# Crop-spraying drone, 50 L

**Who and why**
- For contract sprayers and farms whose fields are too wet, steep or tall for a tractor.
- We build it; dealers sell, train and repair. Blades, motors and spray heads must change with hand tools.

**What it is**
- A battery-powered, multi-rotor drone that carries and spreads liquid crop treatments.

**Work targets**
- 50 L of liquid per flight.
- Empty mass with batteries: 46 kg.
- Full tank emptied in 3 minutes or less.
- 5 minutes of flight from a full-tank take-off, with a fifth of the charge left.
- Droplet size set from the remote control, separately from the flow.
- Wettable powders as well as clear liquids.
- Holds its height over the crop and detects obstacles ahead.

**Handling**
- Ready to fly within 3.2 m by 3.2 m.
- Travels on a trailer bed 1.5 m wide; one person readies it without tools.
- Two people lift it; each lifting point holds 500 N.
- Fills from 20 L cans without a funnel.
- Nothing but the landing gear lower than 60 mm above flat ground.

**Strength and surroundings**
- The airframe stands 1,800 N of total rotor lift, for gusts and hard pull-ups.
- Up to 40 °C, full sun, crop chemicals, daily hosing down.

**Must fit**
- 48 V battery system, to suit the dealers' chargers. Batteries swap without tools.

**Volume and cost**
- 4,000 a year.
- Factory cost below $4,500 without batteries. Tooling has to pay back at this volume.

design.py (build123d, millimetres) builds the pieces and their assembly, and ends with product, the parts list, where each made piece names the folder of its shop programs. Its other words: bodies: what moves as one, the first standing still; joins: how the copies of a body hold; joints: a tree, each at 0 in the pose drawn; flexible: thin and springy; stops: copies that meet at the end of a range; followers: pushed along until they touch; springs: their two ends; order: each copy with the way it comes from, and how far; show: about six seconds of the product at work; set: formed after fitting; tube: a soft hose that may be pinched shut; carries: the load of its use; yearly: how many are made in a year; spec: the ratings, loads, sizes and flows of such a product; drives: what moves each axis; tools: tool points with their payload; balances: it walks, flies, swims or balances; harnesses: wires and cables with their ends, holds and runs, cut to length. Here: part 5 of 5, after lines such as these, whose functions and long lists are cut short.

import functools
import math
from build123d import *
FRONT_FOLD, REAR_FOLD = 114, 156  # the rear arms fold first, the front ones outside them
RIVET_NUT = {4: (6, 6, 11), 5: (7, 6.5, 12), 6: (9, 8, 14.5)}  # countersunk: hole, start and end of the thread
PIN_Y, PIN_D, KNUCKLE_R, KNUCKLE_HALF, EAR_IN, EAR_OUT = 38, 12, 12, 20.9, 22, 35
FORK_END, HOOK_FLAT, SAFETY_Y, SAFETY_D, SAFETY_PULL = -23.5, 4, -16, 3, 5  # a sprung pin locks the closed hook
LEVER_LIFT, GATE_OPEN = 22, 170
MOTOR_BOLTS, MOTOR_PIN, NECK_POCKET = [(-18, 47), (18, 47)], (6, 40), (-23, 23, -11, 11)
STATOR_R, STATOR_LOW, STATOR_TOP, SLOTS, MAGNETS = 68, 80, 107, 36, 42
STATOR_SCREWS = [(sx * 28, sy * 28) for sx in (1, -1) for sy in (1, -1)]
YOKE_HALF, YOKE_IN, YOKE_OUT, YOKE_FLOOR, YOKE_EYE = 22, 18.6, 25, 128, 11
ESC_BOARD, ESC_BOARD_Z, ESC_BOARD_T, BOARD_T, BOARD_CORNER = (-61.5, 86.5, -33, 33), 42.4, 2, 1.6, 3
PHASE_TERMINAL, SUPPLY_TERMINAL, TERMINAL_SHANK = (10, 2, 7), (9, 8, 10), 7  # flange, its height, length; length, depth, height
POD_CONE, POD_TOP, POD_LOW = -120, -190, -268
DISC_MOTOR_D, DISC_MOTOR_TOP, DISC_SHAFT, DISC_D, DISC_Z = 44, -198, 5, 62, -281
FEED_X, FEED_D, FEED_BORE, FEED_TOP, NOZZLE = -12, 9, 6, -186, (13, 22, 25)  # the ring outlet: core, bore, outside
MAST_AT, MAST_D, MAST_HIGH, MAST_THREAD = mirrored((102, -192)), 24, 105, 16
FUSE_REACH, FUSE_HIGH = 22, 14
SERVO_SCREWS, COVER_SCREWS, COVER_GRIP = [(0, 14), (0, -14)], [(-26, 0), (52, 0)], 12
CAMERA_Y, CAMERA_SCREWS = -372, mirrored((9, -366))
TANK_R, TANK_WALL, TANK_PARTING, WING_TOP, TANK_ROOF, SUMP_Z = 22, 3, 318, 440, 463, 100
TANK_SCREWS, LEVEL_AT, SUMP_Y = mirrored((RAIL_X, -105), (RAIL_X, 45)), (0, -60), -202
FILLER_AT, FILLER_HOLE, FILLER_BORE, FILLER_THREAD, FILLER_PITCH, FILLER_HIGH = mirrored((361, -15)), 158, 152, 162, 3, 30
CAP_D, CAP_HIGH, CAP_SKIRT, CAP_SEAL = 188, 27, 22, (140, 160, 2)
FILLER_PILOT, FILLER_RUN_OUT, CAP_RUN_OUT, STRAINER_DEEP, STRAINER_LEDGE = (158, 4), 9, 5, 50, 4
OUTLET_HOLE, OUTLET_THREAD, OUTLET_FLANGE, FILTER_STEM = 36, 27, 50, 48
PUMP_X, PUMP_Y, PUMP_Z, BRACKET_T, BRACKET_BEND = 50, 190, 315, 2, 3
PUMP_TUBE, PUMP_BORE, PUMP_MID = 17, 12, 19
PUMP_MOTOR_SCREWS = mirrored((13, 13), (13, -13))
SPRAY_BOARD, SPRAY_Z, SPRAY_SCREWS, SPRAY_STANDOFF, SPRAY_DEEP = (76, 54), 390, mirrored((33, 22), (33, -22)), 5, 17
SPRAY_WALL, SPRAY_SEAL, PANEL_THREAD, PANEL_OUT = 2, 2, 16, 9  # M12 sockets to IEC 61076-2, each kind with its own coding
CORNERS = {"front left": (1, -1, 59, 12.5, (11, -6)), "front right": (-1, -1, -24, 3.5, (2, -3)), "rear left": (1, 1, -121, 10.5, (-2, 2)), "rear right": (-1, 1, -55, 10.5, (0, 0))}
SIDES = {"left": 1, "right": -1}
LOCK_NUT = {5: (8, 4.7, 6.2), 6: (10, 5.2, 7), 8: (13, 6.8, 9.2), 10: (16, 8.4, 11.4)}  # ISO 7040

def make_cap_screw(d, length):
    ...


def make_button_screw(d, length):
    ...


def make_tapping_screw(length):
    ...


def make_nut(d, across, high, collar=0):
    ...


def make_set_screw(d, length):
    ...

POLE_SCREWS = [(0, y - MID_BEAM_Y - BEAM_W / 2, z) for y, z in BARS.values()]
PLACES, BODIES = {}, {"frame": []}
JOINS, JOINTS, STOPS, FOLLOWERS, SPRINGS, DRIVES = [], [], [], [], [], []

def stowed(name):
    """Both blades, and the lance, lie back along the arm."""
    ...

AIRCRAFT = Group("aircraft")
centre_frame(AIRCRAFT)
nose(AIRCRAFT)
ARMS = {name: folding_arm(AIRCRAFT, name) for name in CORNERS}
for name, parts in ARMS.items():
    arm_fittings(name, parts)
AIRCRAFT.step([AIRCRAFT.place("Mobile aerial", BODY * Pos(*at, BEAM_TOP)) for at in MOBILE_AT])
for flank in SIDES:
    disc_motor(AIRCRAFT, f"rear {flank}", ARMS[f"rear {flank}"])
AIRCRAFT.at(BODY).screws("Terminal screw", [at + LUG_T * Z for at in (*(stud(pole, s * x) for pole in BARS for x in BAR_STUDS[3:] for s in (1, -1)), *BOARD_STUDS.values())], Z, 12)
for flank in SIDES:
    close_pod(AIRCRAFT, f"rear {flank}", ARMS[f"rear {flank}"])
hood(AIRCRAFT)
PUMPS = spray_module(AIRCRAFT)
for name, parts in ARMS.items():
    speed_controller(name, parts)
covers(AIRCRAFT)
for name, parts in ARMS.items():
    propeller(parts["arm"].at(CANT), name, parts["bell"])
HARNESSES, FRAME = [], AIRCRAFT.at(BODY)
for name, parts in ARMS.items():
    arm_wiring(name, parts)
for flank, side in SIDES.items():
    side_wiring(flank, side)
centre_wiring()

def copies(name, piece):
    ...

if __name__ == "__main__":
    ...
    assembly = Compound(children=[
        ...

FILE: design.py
        *copies("Button screw M6x20", make_button_screw(6, 20)),  # Button screw M6x20
        *copies("Button screw M6x25", make_button_screw(6, 25)),  # Button screw M6x25
        *copies("Button screw M6x30", make_button_screw(6, 30)),  # Button screw M6x30
        *copies("Button screw M6x35", make_button_screw(6, 35)),  # Button screw M6x35
        *copies("Button screw M6x40", make_button_screw(6, 40)),  # Button screw M6x40
        *copies("Button screw M8x16", make_button_screw(8, 16)),  # Button screw M8x16
        *copies("Button screw M8x35", make_button_screw(8, 35)),  # Button screw M8x35
        *copies("Screw M4x45", make_cap_screw(4, 45)),  # Screw M4x45
        *copies("Screw M5x60", make_cap_screw(5, 60)),  # Screw M5x60
        *copies("Screw M6x45", make_cap_screw(6, 45)),  # Screw M6x45
        *copies("Screw M6x50", make_cap_screw(6, 50)),  # Screw M6x50
        *copies("Screw M6x90", make_cap_screw(6, 90)),  # Screw M6x90
        *copies("Set screw M8x20", make_set_screw(8, 20)),  # Set screw M8x20
        *copies("Tapping screw 3.5x9.5", make_tapping_screw(9.5)),  # Tapping screw 3.5x9.5
        *copies("Tapping screw 3.5x13", make_tapping_screw(13)),  # Tapping screw 3.5x13
        *copies("Tapping screw 3.5x16", make_tapping_screw(16)),  # Tapping screw 3.5x16
        *copies("Lock nut M5", make_nut(5, *LOCK_NUT[5])),  # Lock nut M5
        *copies("Lock nut M6", make_nut(6, *LOCK_NUT[6])),  # Lock nut M6
        *copies("Lock nut M8", make_nut(8, *LOCK_NUT[8])),  # Lock nut M8
        *copies("Lock nut M10", make_nut(10, *LOCK_NUT[10])),  # Lock nut M10
        *copies("Thin nut M8", make_nut(8, 13, 4)),  # Thin nut M8
    ])


def thread(male, d, pitch, start, end):
    return {"male": male, "d": d, "pitch": pitch, "from": start, "to": end}


def nut_thread(size, pitch):
    return thread(False, size, pitch, *([0, 0, -z] for z in RIVET_NUT[size][1:]))


def flying(turns):
    """Rotors, pumps and discs all run."""
    rotors = {f"{name} rotor": -side * end * 360 * turns for name, (side, end, *_) in CORNERS.items()}
    return rotors | {f"{name} pump": -side * 180 * turns for name, side in SIDES.items()} | {f"rear {name} disc": 720 * turns for name in SIDES}

def corners(joint, angle, end=""):
    return {f"{name} {joint}": angle for name in CORNERS if name.startswith(end)}


SPUN_UP = {f"{name} {joint}": -angle for name, (*_, teeter, lags) in CORNERS.items() for joint, angle in zip(("teeter", "blade 1", "blade 2"), (teeter, *lags))}
STOWED = {joint: angle + flying(5).get(joint, 0) for name in CORNERS for joint, angle in stowed(name).items()}
LANDED = {joint: STOWED.get(joint, angle) for joint, angle in flying(5).items()}

product = {
    "name": "Crop-spraying drone, four rotors, 50 L",
    "yearly": 4000,
    "pieces": {
        "Left side beam": {"folder": "left_side_beam", "material": "aluminium 6061-T6", "finish": "#34373a anodised"},
        "Right side beam": {"folder": "right_side_beam", "material": "aluminium 6061-T6", "finish": "#34373a anodised"},
        "Front beam": {"folder": "front_beam", "material": "aluminium 6061-T6", "finish": "#34373a anodised"},
        "Middle beam": {"folder": "middle_beam", "material": "aluminium 6061-T6", "finish": "#34373a anodised"},
        "Rear beam": {"folder": "rear_beam", "material": "aluminium 6061-T6", "finish": "#34373a anodised"},
        "Front root": {"folder": "front_root", "material": "aluminium 6061-T6", "finish": "#34373a anodised"},
        "Rear left root": {"folder": "rear_left_root", "material": "aluminium 6061-T6", "finish": "#34373a anodised"},
        "Rear right root": {"folder": "rear_right_root", "material": "aluminium 6061-T6", "finish": "#34373a anodised"},
        "Post": {"folder": "post", "material": "aluminium 6061-T6", "finish": "#1d1e20 anodised"},
        "Bus bar": {"folder": "bus_bar", "material": "copper", "finish": "tin"},
        "Belly tray": {"folder": "belly_tray", "material": "PA6-GF30 V0", "finish": "#2b2d30 plastic"},
        "Deck cover": {"folder": "deck_cover", "material": "ASA", "finish": "#2b2d30 plastic"},
        "Deck gasket": {"folder": "deck_gasket", "material": "foam", "finish": "black rubber"},
        "Handle": {"folder": "handle", "material": "PA6-GF30", "finish": "#2b2d30 plastic"},
        "Tail cover": {"folder": "tail_cover", "material": "ASA", "finish": "#2b2d30 plastic"},
        "Pack latch": {"folder": "pack_latch", "material": "PA6-GF30", "finish": "black plastic"},
        "Distribution board": {"folder": "distribution_board", "material": "FR4", "finish": "green plastic"},
        "Flight controller": {"folder": "flight_controller", "material": "FR4", "finish": "green plastic"},
        "Spray controller": {"folder": "spray_controller", "material": "FR4", "finish": "green plastic"},
        "Speed controller board": {"folder": "speed_controller_board", "material": "FR4", "finish": "green plastic"},
        "Cheek": {"folder": "cheek", "material": "aluminium 5052-H32", "finish": "#1d1e20 anodised"},
        "Pivot cover": {"folder": "pivot_cover", "material": "ASA", "finish": "#2b2d30 plastic"},
        "Servo cover": {"folder": "servo_cover", "material": "ASA", "finish": "#2b2d30 plastic"},
        "Nose shelf": {"folder": "nose_shelf", "material": "aluminium 5052-H32", "finish": "#1d1e20 anodised"},
        "Nose tub": {"folder": "nose_tub", "material": "ASA", "finish": "black plastic"},
        "Damper": {"folder": "damper", "material": "silicone", "finish": "grey rubber"},
        "Hood": {"folder": "hood", "material": "ASA", "finish": "#d8283c plastic"},
        "Hood gasket": {"folder": "hood_gasket", "material": "foam", "finish": "black rubber"},
        "Front stub": {"folder": "front_stub", "material": "aluminium 6061-T6", "finish": "#1d1e20 anodised"},
        "Rear left stub": {"folder": "rear_left_stub", "material": "aluminium 6061-T6", "finish": "#1d1e20 anodised"},
        "Rear right stub": {"folder": "rear_right_stub", "material": "aluminium 6061-T6", "finish": "#1d1e20 anodised"},
        "Front arm tube": {"folder": "front_arm_tube", "material": "aluminium 6061-T6", "finish": "#1d1e20 anodised"},
        "Rear left arm tube": {"folder": "rear_left_arm_tube", "material": "aluminium 6061-T6", "finish": "#1d1e20 anodised"},
        "Rear right arm tube": {"folder": "rear_right_arm_tube", "material": "aluminium 6061-T6", "finish": "#1d1e20 anodised"},
        "Fixed hinge": {"folder": "fixed_hinge", "material": "aluminium 7075-T6", "finish": "#34373a anodised"},
        "Moving hinge": {"folder": "moving_hinge", "material": "aluminium 7075-T6", "finish": "#34373a anodised"},
        "Gate": {"folder": "gate", "material": "aluminium 7075-T6", "finish": "#34373a anodised"},
        "Gate liner": {"folder": "gate_liner", "material": "rubber EPDM", "finish": "black rubber"},
        "Lock lever": {"folder": "lock_lever", "material": "aluminium 6061-T6", "finish": "#d8283c anodised"},
        "Lever spring": {"folder": "lever_spring", "material": "stainless steel 304", "finish": "stainless steel"},
        "Motor mount": {"folder": "motor_mount", "material": "aluminium 6061-T6", "finish": "#34373a anodised"},
        "Bumper": {"folder": "bumper", "material": "ASA", "finish": "#d8283c plastic"},
        "Motor base": {"folder": "motor_base", "material": "aluminium A380", "finish": "#34373a paint"},
        "Bell": {"folder": "bell", "material": "aluminium A380", "finish": "#34373a paint"},
        "Motor shaft": {"folder": "motor_shaft", "material": "stainless steel 420", "finish": "stainless steel"},
        "Inner spacer": {"folder": "inner_spacer", "material": "aluminium 7075-T6", "finish": "aluminium"},
        "Outer spacer": {"folder": "outer_spacer", "material": "aluminium 7075-T6", "finish": "aluminium"},
        "End washer": {"folder": "end_washer", "material": "stainless steel 304", "finish": "stainless steel"},
        "Yoke": {"folder": "yoke", "material": "aluminium 6061-T6", "finish": "#34373a anodised"},
        "Teeter buffer": {"folder": "teeter_buffer", "material": "rubber EPDM", "finish": "black rubber"},
        "Teeter block": {"folder": "teeter_block", "material": "aluminium 6061-T6", "finish": "#34373a anodised"},
        "Hub plate": {"folder": "hub_plate", "material": "aluminium 7075-T6", "finish": "#34373a anodised"},
        "Blade sleeve": {"folder": "blade_sleeve", "material": "stainless steel 303", "finish": "stainless steel"},
        "Anticlockwise blade": {"folder": "anticlockwise_blade", "material": "PA6-GF30", "finish": "#2b2d30 plastic"},
        "Clockwise blade": {"folder": "clockwise_blade", "material": "PA6-GF30", "finish": "#2b2d30 plastic"},
        "Controller heat sink": {"folder": "controller_heat_sink", "material": "aluminium A380", "finish": "#34373a paint"},
        "Controller saddle": {"folder": "controller_saddle", "material": "PA6-GF30", "finish": "#2b2d30 plastic"},
        "Controller sleeve": {"folder": "controller_sleeve", "material": "PA6-GF30", "finish": "#2b2d30 plastic"},
        "Controller gasket": {"folder": "controller_gasket", "material": "foam", "finish": "black rubber"},
        "Phase grommet": {"folder": "phase_grommet", "material": "rubber EPDM", "finish": "black rubber"},
        "Hanger": {"folder": "hanger", "material": "aluminium 5052-H32", "finish": "#34373a anodised"},
        "Friction ring": {"folder": "friction_ring", "material": "rubber EPDM", "finish": "black rubber"},
        "Lance shell": {"folder": "lance_shell", "material": "PA6-GF30", "finish": "#2b2d30 plastic"},
        "Lance cover": {"folder": "lance_cover", "material": "PA6-GF30", "finish": "#2b2d30 plastic"},
        "Pod cover": {"folder": "pod_cover", "material": "PA6-GF30", "finish": "#2b2d30 plastic"},
        "Spray disc": {"folder": "spray_disc", "material": "acetal (POM)", "finish": "dark grey plastic"},
        "Leg hoop": {"folder": "leg_hoop", "material": "aluminium 6061-T6", "finish": "#1d1e20 anodised"},
        "Brace": {"folder": "brace", "material": "aluminium 6061-T6", "finish": "#1d1e20 anodised"},
        "Cross tube": {"folder": "cross_tube", "material": "aluminium 6061-T6", "finish": "#1d1e20 anodised"},
        "Rail": {"folder": "rail", "material": "aluminium 6061-T6", "finish": "#1d1e20 anodised"},
        "Rail sleeve": {"folder": "rail_sleeve", "material": "aluminium 6061-T6", "finish": "#1d1e20 anodised"},
        "Hoop saddle": {"folder": "hoop_saddle", "material": "aluminium 6061-T6", "finish": "#1d1e20 anodised"},
        "Rear hoop saddle": {"folder": "rear_hoop_saddle", "material": "aluminium 6061-T6", "finish": "#1d1e20 anodised"},
        "Foot": {"folder": "foot", "material": "rubber EPDM", "finish": "black rubber"},
        "Tank": {"folder": "tank", "material": "HDPE", "finish": "white plastic"},
        "Filler neck": {"folder": "filler_neck", "material": "HDPE", "finish": "white plastic", "threads": [thread(True, FILLER_THREAD, FILLER_PITCH, [0, 0, FILLER_HIGH - FILLER_PILOT[1]], [0, 0, FILLER_RUN_OUT])]},
        "Strainer": {"folder": "strainer", "material": "PP", "finish": "grey plastic"},
        "Tank cap": {"folder": "tank_cap", "material": "PP", "finish": "#2b2d30 plastic", "threads": [thread(False, FILLER_THREAD, FILLER_PITCH, [0, 0, -CAP_SKIRT], [0, 0, -CAP_RUN_OUT])]},
        "Cap seal": {"folder": "cap_seal", "material": "rubber FKM", "finish": "black rubber"},
        "Outlet boss": {"folder": "outlet_boss", "material": "HDPE", "finish": "white plastic"},
        "Tank boss": {"folder": "tank_boss", "material": "HDPE", "finish": "white plastic"},
        "Pump bracket": {"folder": "pump_bracket", "material": "aluminium 5052-H32", "finish": "#1d1e20 anodised"},
        "Pump housing": {"folder": "pump_housing", "material": "PA6-GF30", "finish": "black plastic"},
        "Pump cover": {"folder": "pump_cover", "material": "PA6-GF30", "finish": "black plastic"},
        "Roller carrier": {"folder": "roller_carrier", "material": "stainless steel 304", "finish": "stainless steel"},
        "Roller": {"folder": "roller", "material": "acetal (POM)", "finish": "white plastic"},
        "Spray box base": {"folder": "spray_box_base", "material": "ASA", "finish": "black plastic"},
        "Spray box cover": {"folder": "spray_box_cover", "material": "ASA", "finish": "black plastic"},
        "Spray box gasket": {"folder": "spray_box_gasket", "material": "foam", "finish": "black rubber"},
        "Stator": {"bought": "frameless outer-rotor brushless motor 136 x 27, 78 KV, 48 V 4 kW, 18 N m", "grams": 1120, "finish": "copper", "threads": [thread(False, 5, 0.8, [*at, STATOR_LOW], [*at, STATOR_LOW + 10]) for at in STATOR_SCREWS]},
        "Magnet ring": {"bought": "frameless outer-rotor brushless motor 136 x 27, 78 KV, 48 V 4 kW, 18 N m", "grams": 410, "finish": "#1d1e20 paint"},
        "Bearing outer ring": {"bought": "BEARING 6003"},
        "Bearing inner ring": {"bought": "BEARING 6003"},
        "Circlip": {"bought": "bore circlip DIN 472 35 x 1.5, groove 37 x 1.6", "grams": 3.5, "finish": "blackened steel", "material": "spring steel", "flexible": True},
        "Teeter pin": {"bought": "shoulder screw ISO 7379 8 x 50, M6, stainless", "grams": 27, "finish": "stainless steel", "material": "stainless steel 304", "threads": [thread(True, 6, 1, [0, 0, -2 * YOKE_OUT], [0, 0, -2 * YOKE_OUT - 11])]},
        "Motor pin": {"bought": "shoulder screw ISO 7379 6 x 40, M5, 12.9, zinc flake", "grams": 12.5, "finish": "zinc steel", "material": "alloy steel 42CrMo4", "threads": [thread(True, 5, 0.8, [0, 0, -MOTOR_PIN[1]], [0, 0, -MOTOR_PIN[1] - 9.5])]},
        "Disc spring": {"bought": "disc spring DIN 2093 C, 12.5 x 6.2 x 0.35, 151 N", "grams": 0.25, "finish": "stainless steel", "material": "stainless spring steel 301", "flexible": True},
        "Bush 10x4": {"bought": "flanged plain bush 10 x 12 x 4, flange 18, plastic", "grams": 0.4, "finish": "grey plastic", "material": "acetal (POM)"},
        "Bush 8x10": {"bought": "flanged composite bush 8 x 10 x 10, flange 15", "grams": 2.9, "finish": "tin-plated steel", "material": "mild steel strip with sintered bronze and PTFE lining"},
        "Thrust washer": {"bought": "nylon friction washer 12.4 x 34 x 1", "grams": 0.9, "finish": "black plastic", "material": "PA6"},
        "Terminal screw": {"bought": "ISO7380 M5x8", "finish": "stainless steel"},
        "Pin 6x26": {"bought": "ISO2338 6x26", "finish": "stainless steel"},
        "Cable clip": {"bought": "nylon P-clip 13 mm", "grams": 0.8, "finish": "black plastic", "material": "PA6"},
        "Beam plug": {"bought": "ribbed tube plug 75 x 25", "grams": 10, "finish": "black plastic", "material": "LDPE"},
        "Brace plug": {"bought": "ribbed tube plug 22", "grams": 1.7, "finish": "black plastic", "material": "LDPE"},
        "Battery pack": {"bought": "plug-in lithium battery pack 13S 48 V 20 Ah 960 Wh with protection board, thermistor, fuse and switch", "grams": 6700, "finish": "#2b2d30 plastic"},
        "Pack socket": {"bought": "two-pole touch-proof battery socket 60 V 350 A", "grams": 150, "finish": "black plastic", "threads": [thread(False, 6, 1, [x, y, z], [x, y, z - 10.5]) for x, y, z in POLE_SCREWS]},
        "Fuse block": {"bought": "bolt-on terminal fuse block 58 V 35 A, breaking 2 kA, M5", "grams": 22, "finish": "black plastic", "threads": [thread(False, 5, 0.8, [0, -FUSE_REACH, FUSE_HIGH], [0, -FUSE_REACH, FUSE_HIGH - 9])]},
        "Radio": {"bought": "radio link module 2.4 and 5.8 GHz with 4G modem, 12 V 6 W", "grams": 70, "finish": "black paint"},
        "Positioning receiver": {"bought": "dual-aerial RTK GNSS receiver, 12 V 2 W", "grams": 60, "finish": "black paint"},
        "Positioning aerial": {"bought": "helical GNSS aerial, M16 stud", "grams": 35, "finish": "#2b2d30 plastic", "threads": [thread(True, MAST_THREAD, 1.5, [0, 0, 0], [0, 0, -11])]},
        "Mobile aerial": {"bought": "4G stub aerial, M16 stud", "grams": 35, "finish": "#2b2d30 plastic", "threads": [thread(True, MAST_THREAD, 1.5, [0, 0, 0], [0, 0, -11])]},
        "Aerial nut": {"bought": "panel nut M16 x 1.5", "grams": 4, "finish": "brass", "threads": [thread(False, MAST_THREAD, 1.5, [0, 0, 0], [0, 0, 4])]},
        "Paddle aerial": {"bought": "dual-band paddle aerial 2.4 and 5.8 GHz with steel-bushed bolt holes", "grams": 35, "finish": "#2b2d30 plastic"},
        "Radar": {"bought": "sealed 24 GHz imaging radar, 12 V 8 W", "grams": 520, "finish": "black plastic"},
        "Terrain radar": {"bought": "sealed 24 GHz terrain radar, 12 V 2 W", "grams": 85, "finish": "black plastic"},
        "Servo case": {"bought": "sealed servo 12 V 6 W, 2 N m", "grams": 110, "finish": "black plastic", "threads": [thread(False, 3, 0.5, [*at, 0], [*at, 7]) for at in SERVO_SCREWS]},
        "Servo output": {"bought": "sealed servo 12 V 6 W, 2 N m", "grams": 18, "finish": "stainless steel"},
        "Camera": {"bought": "sealed pilot camera 1080p, 12 V 2 W", "grams": 30, "finish": "black plastic", "threads": [thread(False, 3, 0.5, [x, y - CAMERA_Y, 0], [x, y - CAMERA_Y, 7]) for x, y in CAMERA_SCREWS]},
        "Level sensor": {"bought": "ultrasonic level sensor 12 V with sealing face, M27", "grams": 30, "finish": "black plastic", "threads": [thread(True, OUTLET_THREAD, 1.5, [0, 0, 0], [0, 0, -9.5])]},
        "Supply socket": {"bought": "circular connector M12 T, 4 pins, male, board and rear panel mount with O-ring, IP67, 63 V, 12 A", "grams": 11, "finish": "nickel", "threads": [thread(True, PANEL_THREAD, 1.5, *([0, 0, SPRAY_DEEP - SPRAY_STANDOFF - BOARD_T + z] for z in (PANEL_OUT, 0)))]},
        "Pump socket": {"bought": "circular connector M12 A, 4 pins, female, board and rear panel mount with O-ring, IP67, 250 V, 4 A", "grams": 11, "finish": "nickel", "threads": [thread(True, PANEL_THREAD, 1.5, *([0, 0, SPRAY_DEEP - SPRAY_STANDOFF - BOARD_T + z] for z in (PANEL_OUT, 0)))]},
        "Sensor socket": {"bought": "circular connector M12 B, 3 pins, female, board and rear panel mount with O-ring, IP67, 60 V, 4 A", "grams": 11, "finish": "nickel", "threads": [thread(True, PANEL_THREAD, 1.5, *([0, 0, SPRAY_DEEP - SPRAY_STANDOFF - BOARD_T + z] for z in (PANEL_OUT, 0)))]},
        "Socket nut": {"bought": "thin panel nut M16 x 1.5, 19 across", "grams": 2.8, "finish": "nickel", "threads": [thread(False, PANEL_THREAD, 1.5, [0, 0, 0], [0, 0, 3])]},
        "Suction filter": {"bought": "tank suction filter, 50 mesh, M27 with seal and two tails with cap nuts for hose 14 x 10", "grams": 45, "finish": "black plastic", "material": "PP", "threads": [thread(True, OUTLET_THREAD, 1.5, [0, 0, 0], [0, 0, 9.5])]},
        "Check valve": {"bought": "angle check valve with two tails with cap nuts for hose 14 x 10", "grams": 40, "finish": "black plastic", "material": "PP"},
        "Pump motor": {"bought": "brushless planetary gear motor 48 x 45 with Hall sensors and driver, 48 V 80 W, 550 rpm", "grams": 270, "finish": "black paint", "threads": [thread(False, 4, 0.7, [*at, -BRACKET_T], [*at, -10]) for at in PUMP_MOTOR_SCREWS]},
        "Pump shaft": {"bought": "brushless planetary gear motor 48 x 45 with Hall sensors and driver, 48 V 80 W, 550 rpm", "grams": 22, "finish": "stainless steel"},
        "Pump tube": {"bought": "peristaltic pump hose 17 x 12, EPDM and PP vulcanisate", "grams": 21, "finish": "#e8dcc0 rubber", "material": "rubber EPDM", "tube": PUMP_TUBE},
        "Roller bearing": {"bought": "BEARING 686"},
        "Disc motor": {"bought": "sealed liquid-cooled centrifugal nozzle motor 44 x 67, brushless, with CAN driver and ring outlet, 48 V 560 W, 0.3 N m at 16000 rpm", "grams": 270, "finish": "black paint"},
        "Hinge pin": {"bought": "shoulder screw 12 x 70, M10, ISO 7379, 12.9, zinc flake", "grams": 84, "finish": "zinc steel", "material": "alloy steel 42CrMo4", "threads": [thread(True, 10, 1.5, [0, 0, -2 * EAR_OUT], [0, 0, -2 * EAR_OUT - 16])]},
        "Safety catch": {"bought": "index plunger M6x0.75, pin 3, travel 5, with rest position, stainless", "grams": 2.8, "finish": "stainless steel", "material": "stainless steel 303", "threads": [thread(True, 6, 0.75, [0, 0, 7.5], [0, 0, 0])]},
        "Safety pin": {"bought": "index plunger M6x0.75, pin 3, travel 5, with rest position, stainless", "grams": 2.5, "finish": "black plastic"},
        "Latch pivot": {"bought": "shoulder screw 6 x 5, M5, stainless", "grams": 5, "finish": "stainless steel", "material": "stainless steel 304", "threads": [thread(True, 5, 0.8, [0, 0, -5], [0, 0, -14.5])]},
        "Ball plunger": {"bought": "ball plunger M6 x 14, slot, stainless, 7 to 14 N", "grams": 2.3, "finish": "stainless steel", "material": "stainless steel 303", "threads": [thread(True, 6, 1, [0, 0, 0], [0, 0, -14])]},
        "Plunger ball": {"bought": "ball plunger M6 x 14, slot, stainless, 7 to 14 N", "grams": 0.2, "finish": "stainless steel"},
        "Bush 12x12": {"bought": "flanged composite bush 12 x 14 x 12, flange 20", "grams": 4.9, "finish": "tin-plated steel", "material": "mild steel strip with sintered bronze and PTFE lining"},
        "Pin 8x10": {"bought": "ISO2338 8x10", "finish": "stainless steel"},
        "Blind rivet": {"bought": "blind rivet 4.8 x 10, dome, aluminium, grip 4 to 6", "grams": 1.2, "finish": "black paint", "material": "aluminium AlMg3.5", "set": True},
        "Rivet nut M4": {"bought": "blind rivet nut M4, countersunk head, sheet 1.5-3.5, steel", "grams": 1.1, "finish": "zinc steel", "material": "zinc steel", "threads": [nut_thread(4, 0.7)]},
        "Rivet nut M5": {"bought": "blind rivet nut M5, countersunk head, sheet 1.5-3.5, steel", "grams": 1.6, "finish": "zinc steel", "material": "zinc steel", "threads": [nut_thread(5, 0.8)]},
        "Rivet nut M6": {"bought": "blind rivet nut M6, countersunk head, sheet 1.5-3.5, steel", "grams": 3.6, "finish": "zinc steel", "material": "zinc steel", "threads": [nut_thread(6, 1)]},
        "Insert M5x8": {"bought": "INSERT M5x8"},
        "Cable bush 13": {"bought": "ribbed nylon cable bush, hole 13, 4 long", "grams": 0.2, "finish": "black plastic", "material": "PA6"},
        "Cable bush 17": {"bought": "ribbed nylon cable bush, hole 17, 17 long", "grams": 0.7, "finish": "black plastic", "material": "PA6"},
        "Cable bush 18": {"bought": "ribbed nylon cable bush, hole 18, 25 long", "grams": 1, "finish": "black plastic", "material": "PA6"},
        "Cable bush 24": {"bought": "ribbed nylon cable bush, hole 24, 6 long", "grams": 0.5, "finish": "black plastic", "material": "PA6"},
        "Long cable bush 24": {"bought": "ribbed nylon cable bush, hole 24, 25 long", "grams": 1.4, "finish": "black plastic", "material": "PA6"},
        "Tray grommet": {"bought": "membrane grommet for a 16 mm hole, 2.5 mm panel, cable 4 to 6", "grams": 1.9, "finish": "black rubber", "material": "rubber EPDM"},
        "Gap filler": {"bought": "insulating thermal gap pad, 6 W/mK, 0.5 mm as pressed", "grams": 3.8, "finish": "grey rubber", "material": "rubber"},
        "Phase terminal": {"bought": "solder-in power bush M5, 160 A", "grams": 1.9, "finish": "tin", "material": "brass", "threads": [thread(False, 5, 0.8, [0, 0, PHASE_TERMINAL[1]], [0, 0, PHASE_TERMINAL[1] - PHASE_TERMINAL[2]])]},
        "Supply terminal": {"bought": "solder-in right-angle power block M5, 160 A", "grams": 5.4, "finish": "tin", "material": "brass", "threads": [thread(False, 5, 0.8, *([0, s * SUPPLY_TERMINAL[1] / 2, 4 - SUPPLY_TERMINAL[2]] for s in (1, -1)))]},
        "Vent valve": {"bought": "umbrella valve 20 mm for a 4 mm hole", "grams": 0.8, "finish": "black rubber", "material": "rubber FKM"},
        "Breather cap": {"bought": "push-in breather cap for a 21 mm neck", "grams": 3.5, "finish": "#d8283c plastic", "material": "PP"},
        "Inlet elbow": {"bought": "bulkhead elbow, 12 mm barb to tail and cap nut for hose 14 x 10", "grams": 7, "finish": "black plastic", "material": "PP"},
        "Outlet elbow": {"bought": "bulkhead elbow, 12 mm barb to tail and cap nut for hose 10 x 8", "grams": 6, "finish": "black plastic", "material": "PP"},
        "Disc motor shaft": {"bought": "sealed liquid-cooled centrifugal nozzle motor 44 x 67, brushless, with CAN driver and ring outlet, 48 V 560 W, 0.3 N m at 16000 rpm", "grams": 9, "finish": "stainless steel", "threads": [thread(True, DISC_SHAFT, 0.8, [0, 0, DISC_Z + 1], [0, 0, DISC_Z - 7.5])]},
        "Button screw M3x8": {"bought": "ISO7380 M3x8", "finish": "stainless steel"},
        "Button screw M4x10": {"bought": "ISO7380 M4x10", "finish": "stainless steel"},
        "Button screw M4x16": {"bought": "ISO7380 M4x16", "finish": "stainless steel"},
        "Button screw M4x35": {"bought": "ISO7380 M4x35", "finish": "stainless steel"},
        "Button screw M5x8": {"bought": "ISO7380 M5x8", "finish": "stainless steel"},
        "Button screw M5x10": {"bought": "ISO7380 M5x10", "finish": "stainless steel"},
        "Button screw M5x16": {"bought": "ISO7380 M5x16", "finish": "stainless steel"},
        "Button screw M5x22": {"bought": "ISO7380 M5x22", "finish": "stainless steel"},
        "Button screw M5x25": {"bought": "ISO7380 M5x25", "finish": "stainless steel"},
        "Button screw M5x30": {"bought": "ISO7380 M5x30", "finish": "stainless steel"},
        "Button screw M5x35": {"bought": "ISO7380 M5x35", "finish": "stainless steel"},
        "Button screw M5x40": {"bought": "ISO7380 M5x40", "finish": "stainless steel"},
        "Button screw M6x16": {"bought": "ISO7380 M6x16", "finish": "stainless steel"},
        "Button screw M6x20": {"bought": "ISO7380 M6x20", "finish": "stainless steel"},
        "Button screw M6x25": {"bought": "ISO7380 M6x25", "finish": "stainless steel"},
        "Button screw M6x30": {"bought": "ISO7380 M6x30", "finish": "stainless steel"},
        "Button screw M6x35": {"bought": "ISO7380 M6x35", "finish": "stainless steel"},
        "Button screw M6x40": {"bought": "ISO7380 M6x40", "finish": "stainless steel"},
        "Button screw M8x16": {"bought": "ISO7380 M8x16", "finish": "stainless steel"},
        "Button screw M8x35": {"bought": "ISO7380 M8x35", "finish": "stainless steel"},
        "Screw M4x45": {"bought": "ISO4762 M4x45", "finish": "stainless steel"},
        "Screw M5x60": {"bought": "ISO4762 M5x60", "finish": "stainless steel"},
        "Screw M6x45": {"bought": "ISO4762 M6x45", "finish": "stainless steel"},
        "Screw M6x50": {"bought": "ISO4762 M6x50", "finish": "stainless steel"},
        "Screw M6x90": {"bought": "ISO4762 M6x90", "finish": "stainless steel"},
        "Set screw M8x20": {"bought": "ISO4026 M8x20", "finish": "stainless steel"},
        "Tapping screw 3.5x9.5": {"bought": "TAPPING 3.5x9.5", "finish": "stainless steel"},
        "Tapping screw 3.5x13": {"bought": "TAPPING 3.5x13", "finish": "stainless steel"},
        "Tapping screw 3.5x16": {"bought": "TAPPING 3.5x16", "finish": "stainless steel"},
        "Lock nut M5": {"bought": "ISO7040 M5", "finish": "stainless steel"},
        "Lock nut M6": {"bought": "ISO7040 M6", "finish": "stainless steel"},
        "Lock nut M8": {"bought": "ISO7040 M8", "finish": "stainless steel"},
        "Lock nut M10": {"bought": "ISO7040 M10", "finish": "stainless steel"},
        "Thin nut M8": {"bought": "ISO4035 M8", "finish": "stainless steel"},
    },
    "bodies": BODIES,
    "joins": JOINS,
    "joints": JOINTS,
    "stops": STOPS,
    "followers": FOLLOWERS,
    "springs": SPRINGS,
    "drives": DRIVES,
    "tools": [{"on": "Tank-1", "at": [0, -50, 330], "payload_kg": 50}],
    "balances": True,
    "carries": [{"on": ["Tank-1"], "newtons": 490}],
    "harnesses": HARNESSES,
    "order": AIRCRAFT.steps,
    "show": [{"move": SPUN_UP, "seconds": 0.4},
             {"move": flying(2.5) | {"radar": 35}, "seconds": 2, "steady": True},
             {"move": LANDED | {"radar": -35}, "seconds": 2, "steady": True},
             {"move": STOWED | corners("safety", SAFETY_PULL) | {"radar": 0}, "seconds": 0.8},
             {"move": corners("lever", LEVER_LIFT), "seconds": 0.3},
             {"move": corners("gate", GATE_OPEN), "seconds": 0.4},
             {"move": corners("fold", REAR_FOLD, "rear"), "seconds": 1},
             {"move": corners("fold", FRONT_FOLD, "front"), "seconds": 1}],
    "spec": {"grams": 46000, "volts": 48,
             "loads": [{"on": f"Yoke-{k}", "newtons": 450, "way": [0, 0, 1]} for k in (1, 3)] + [{"on": "Handle-1", "newtons": 500, "way": [0, 0, 1]}],
             "flows": [{"of": "water", "bar": 1, "in": [0, SUMP_Y, SUMP_Z + 20], "out": ARMS[f"rear {flank}"]["lance"].point(-sum(NOZZLE[:2]) / 4, 0, POD_LOW), "bore": 4} for flank in SIDES]},
}
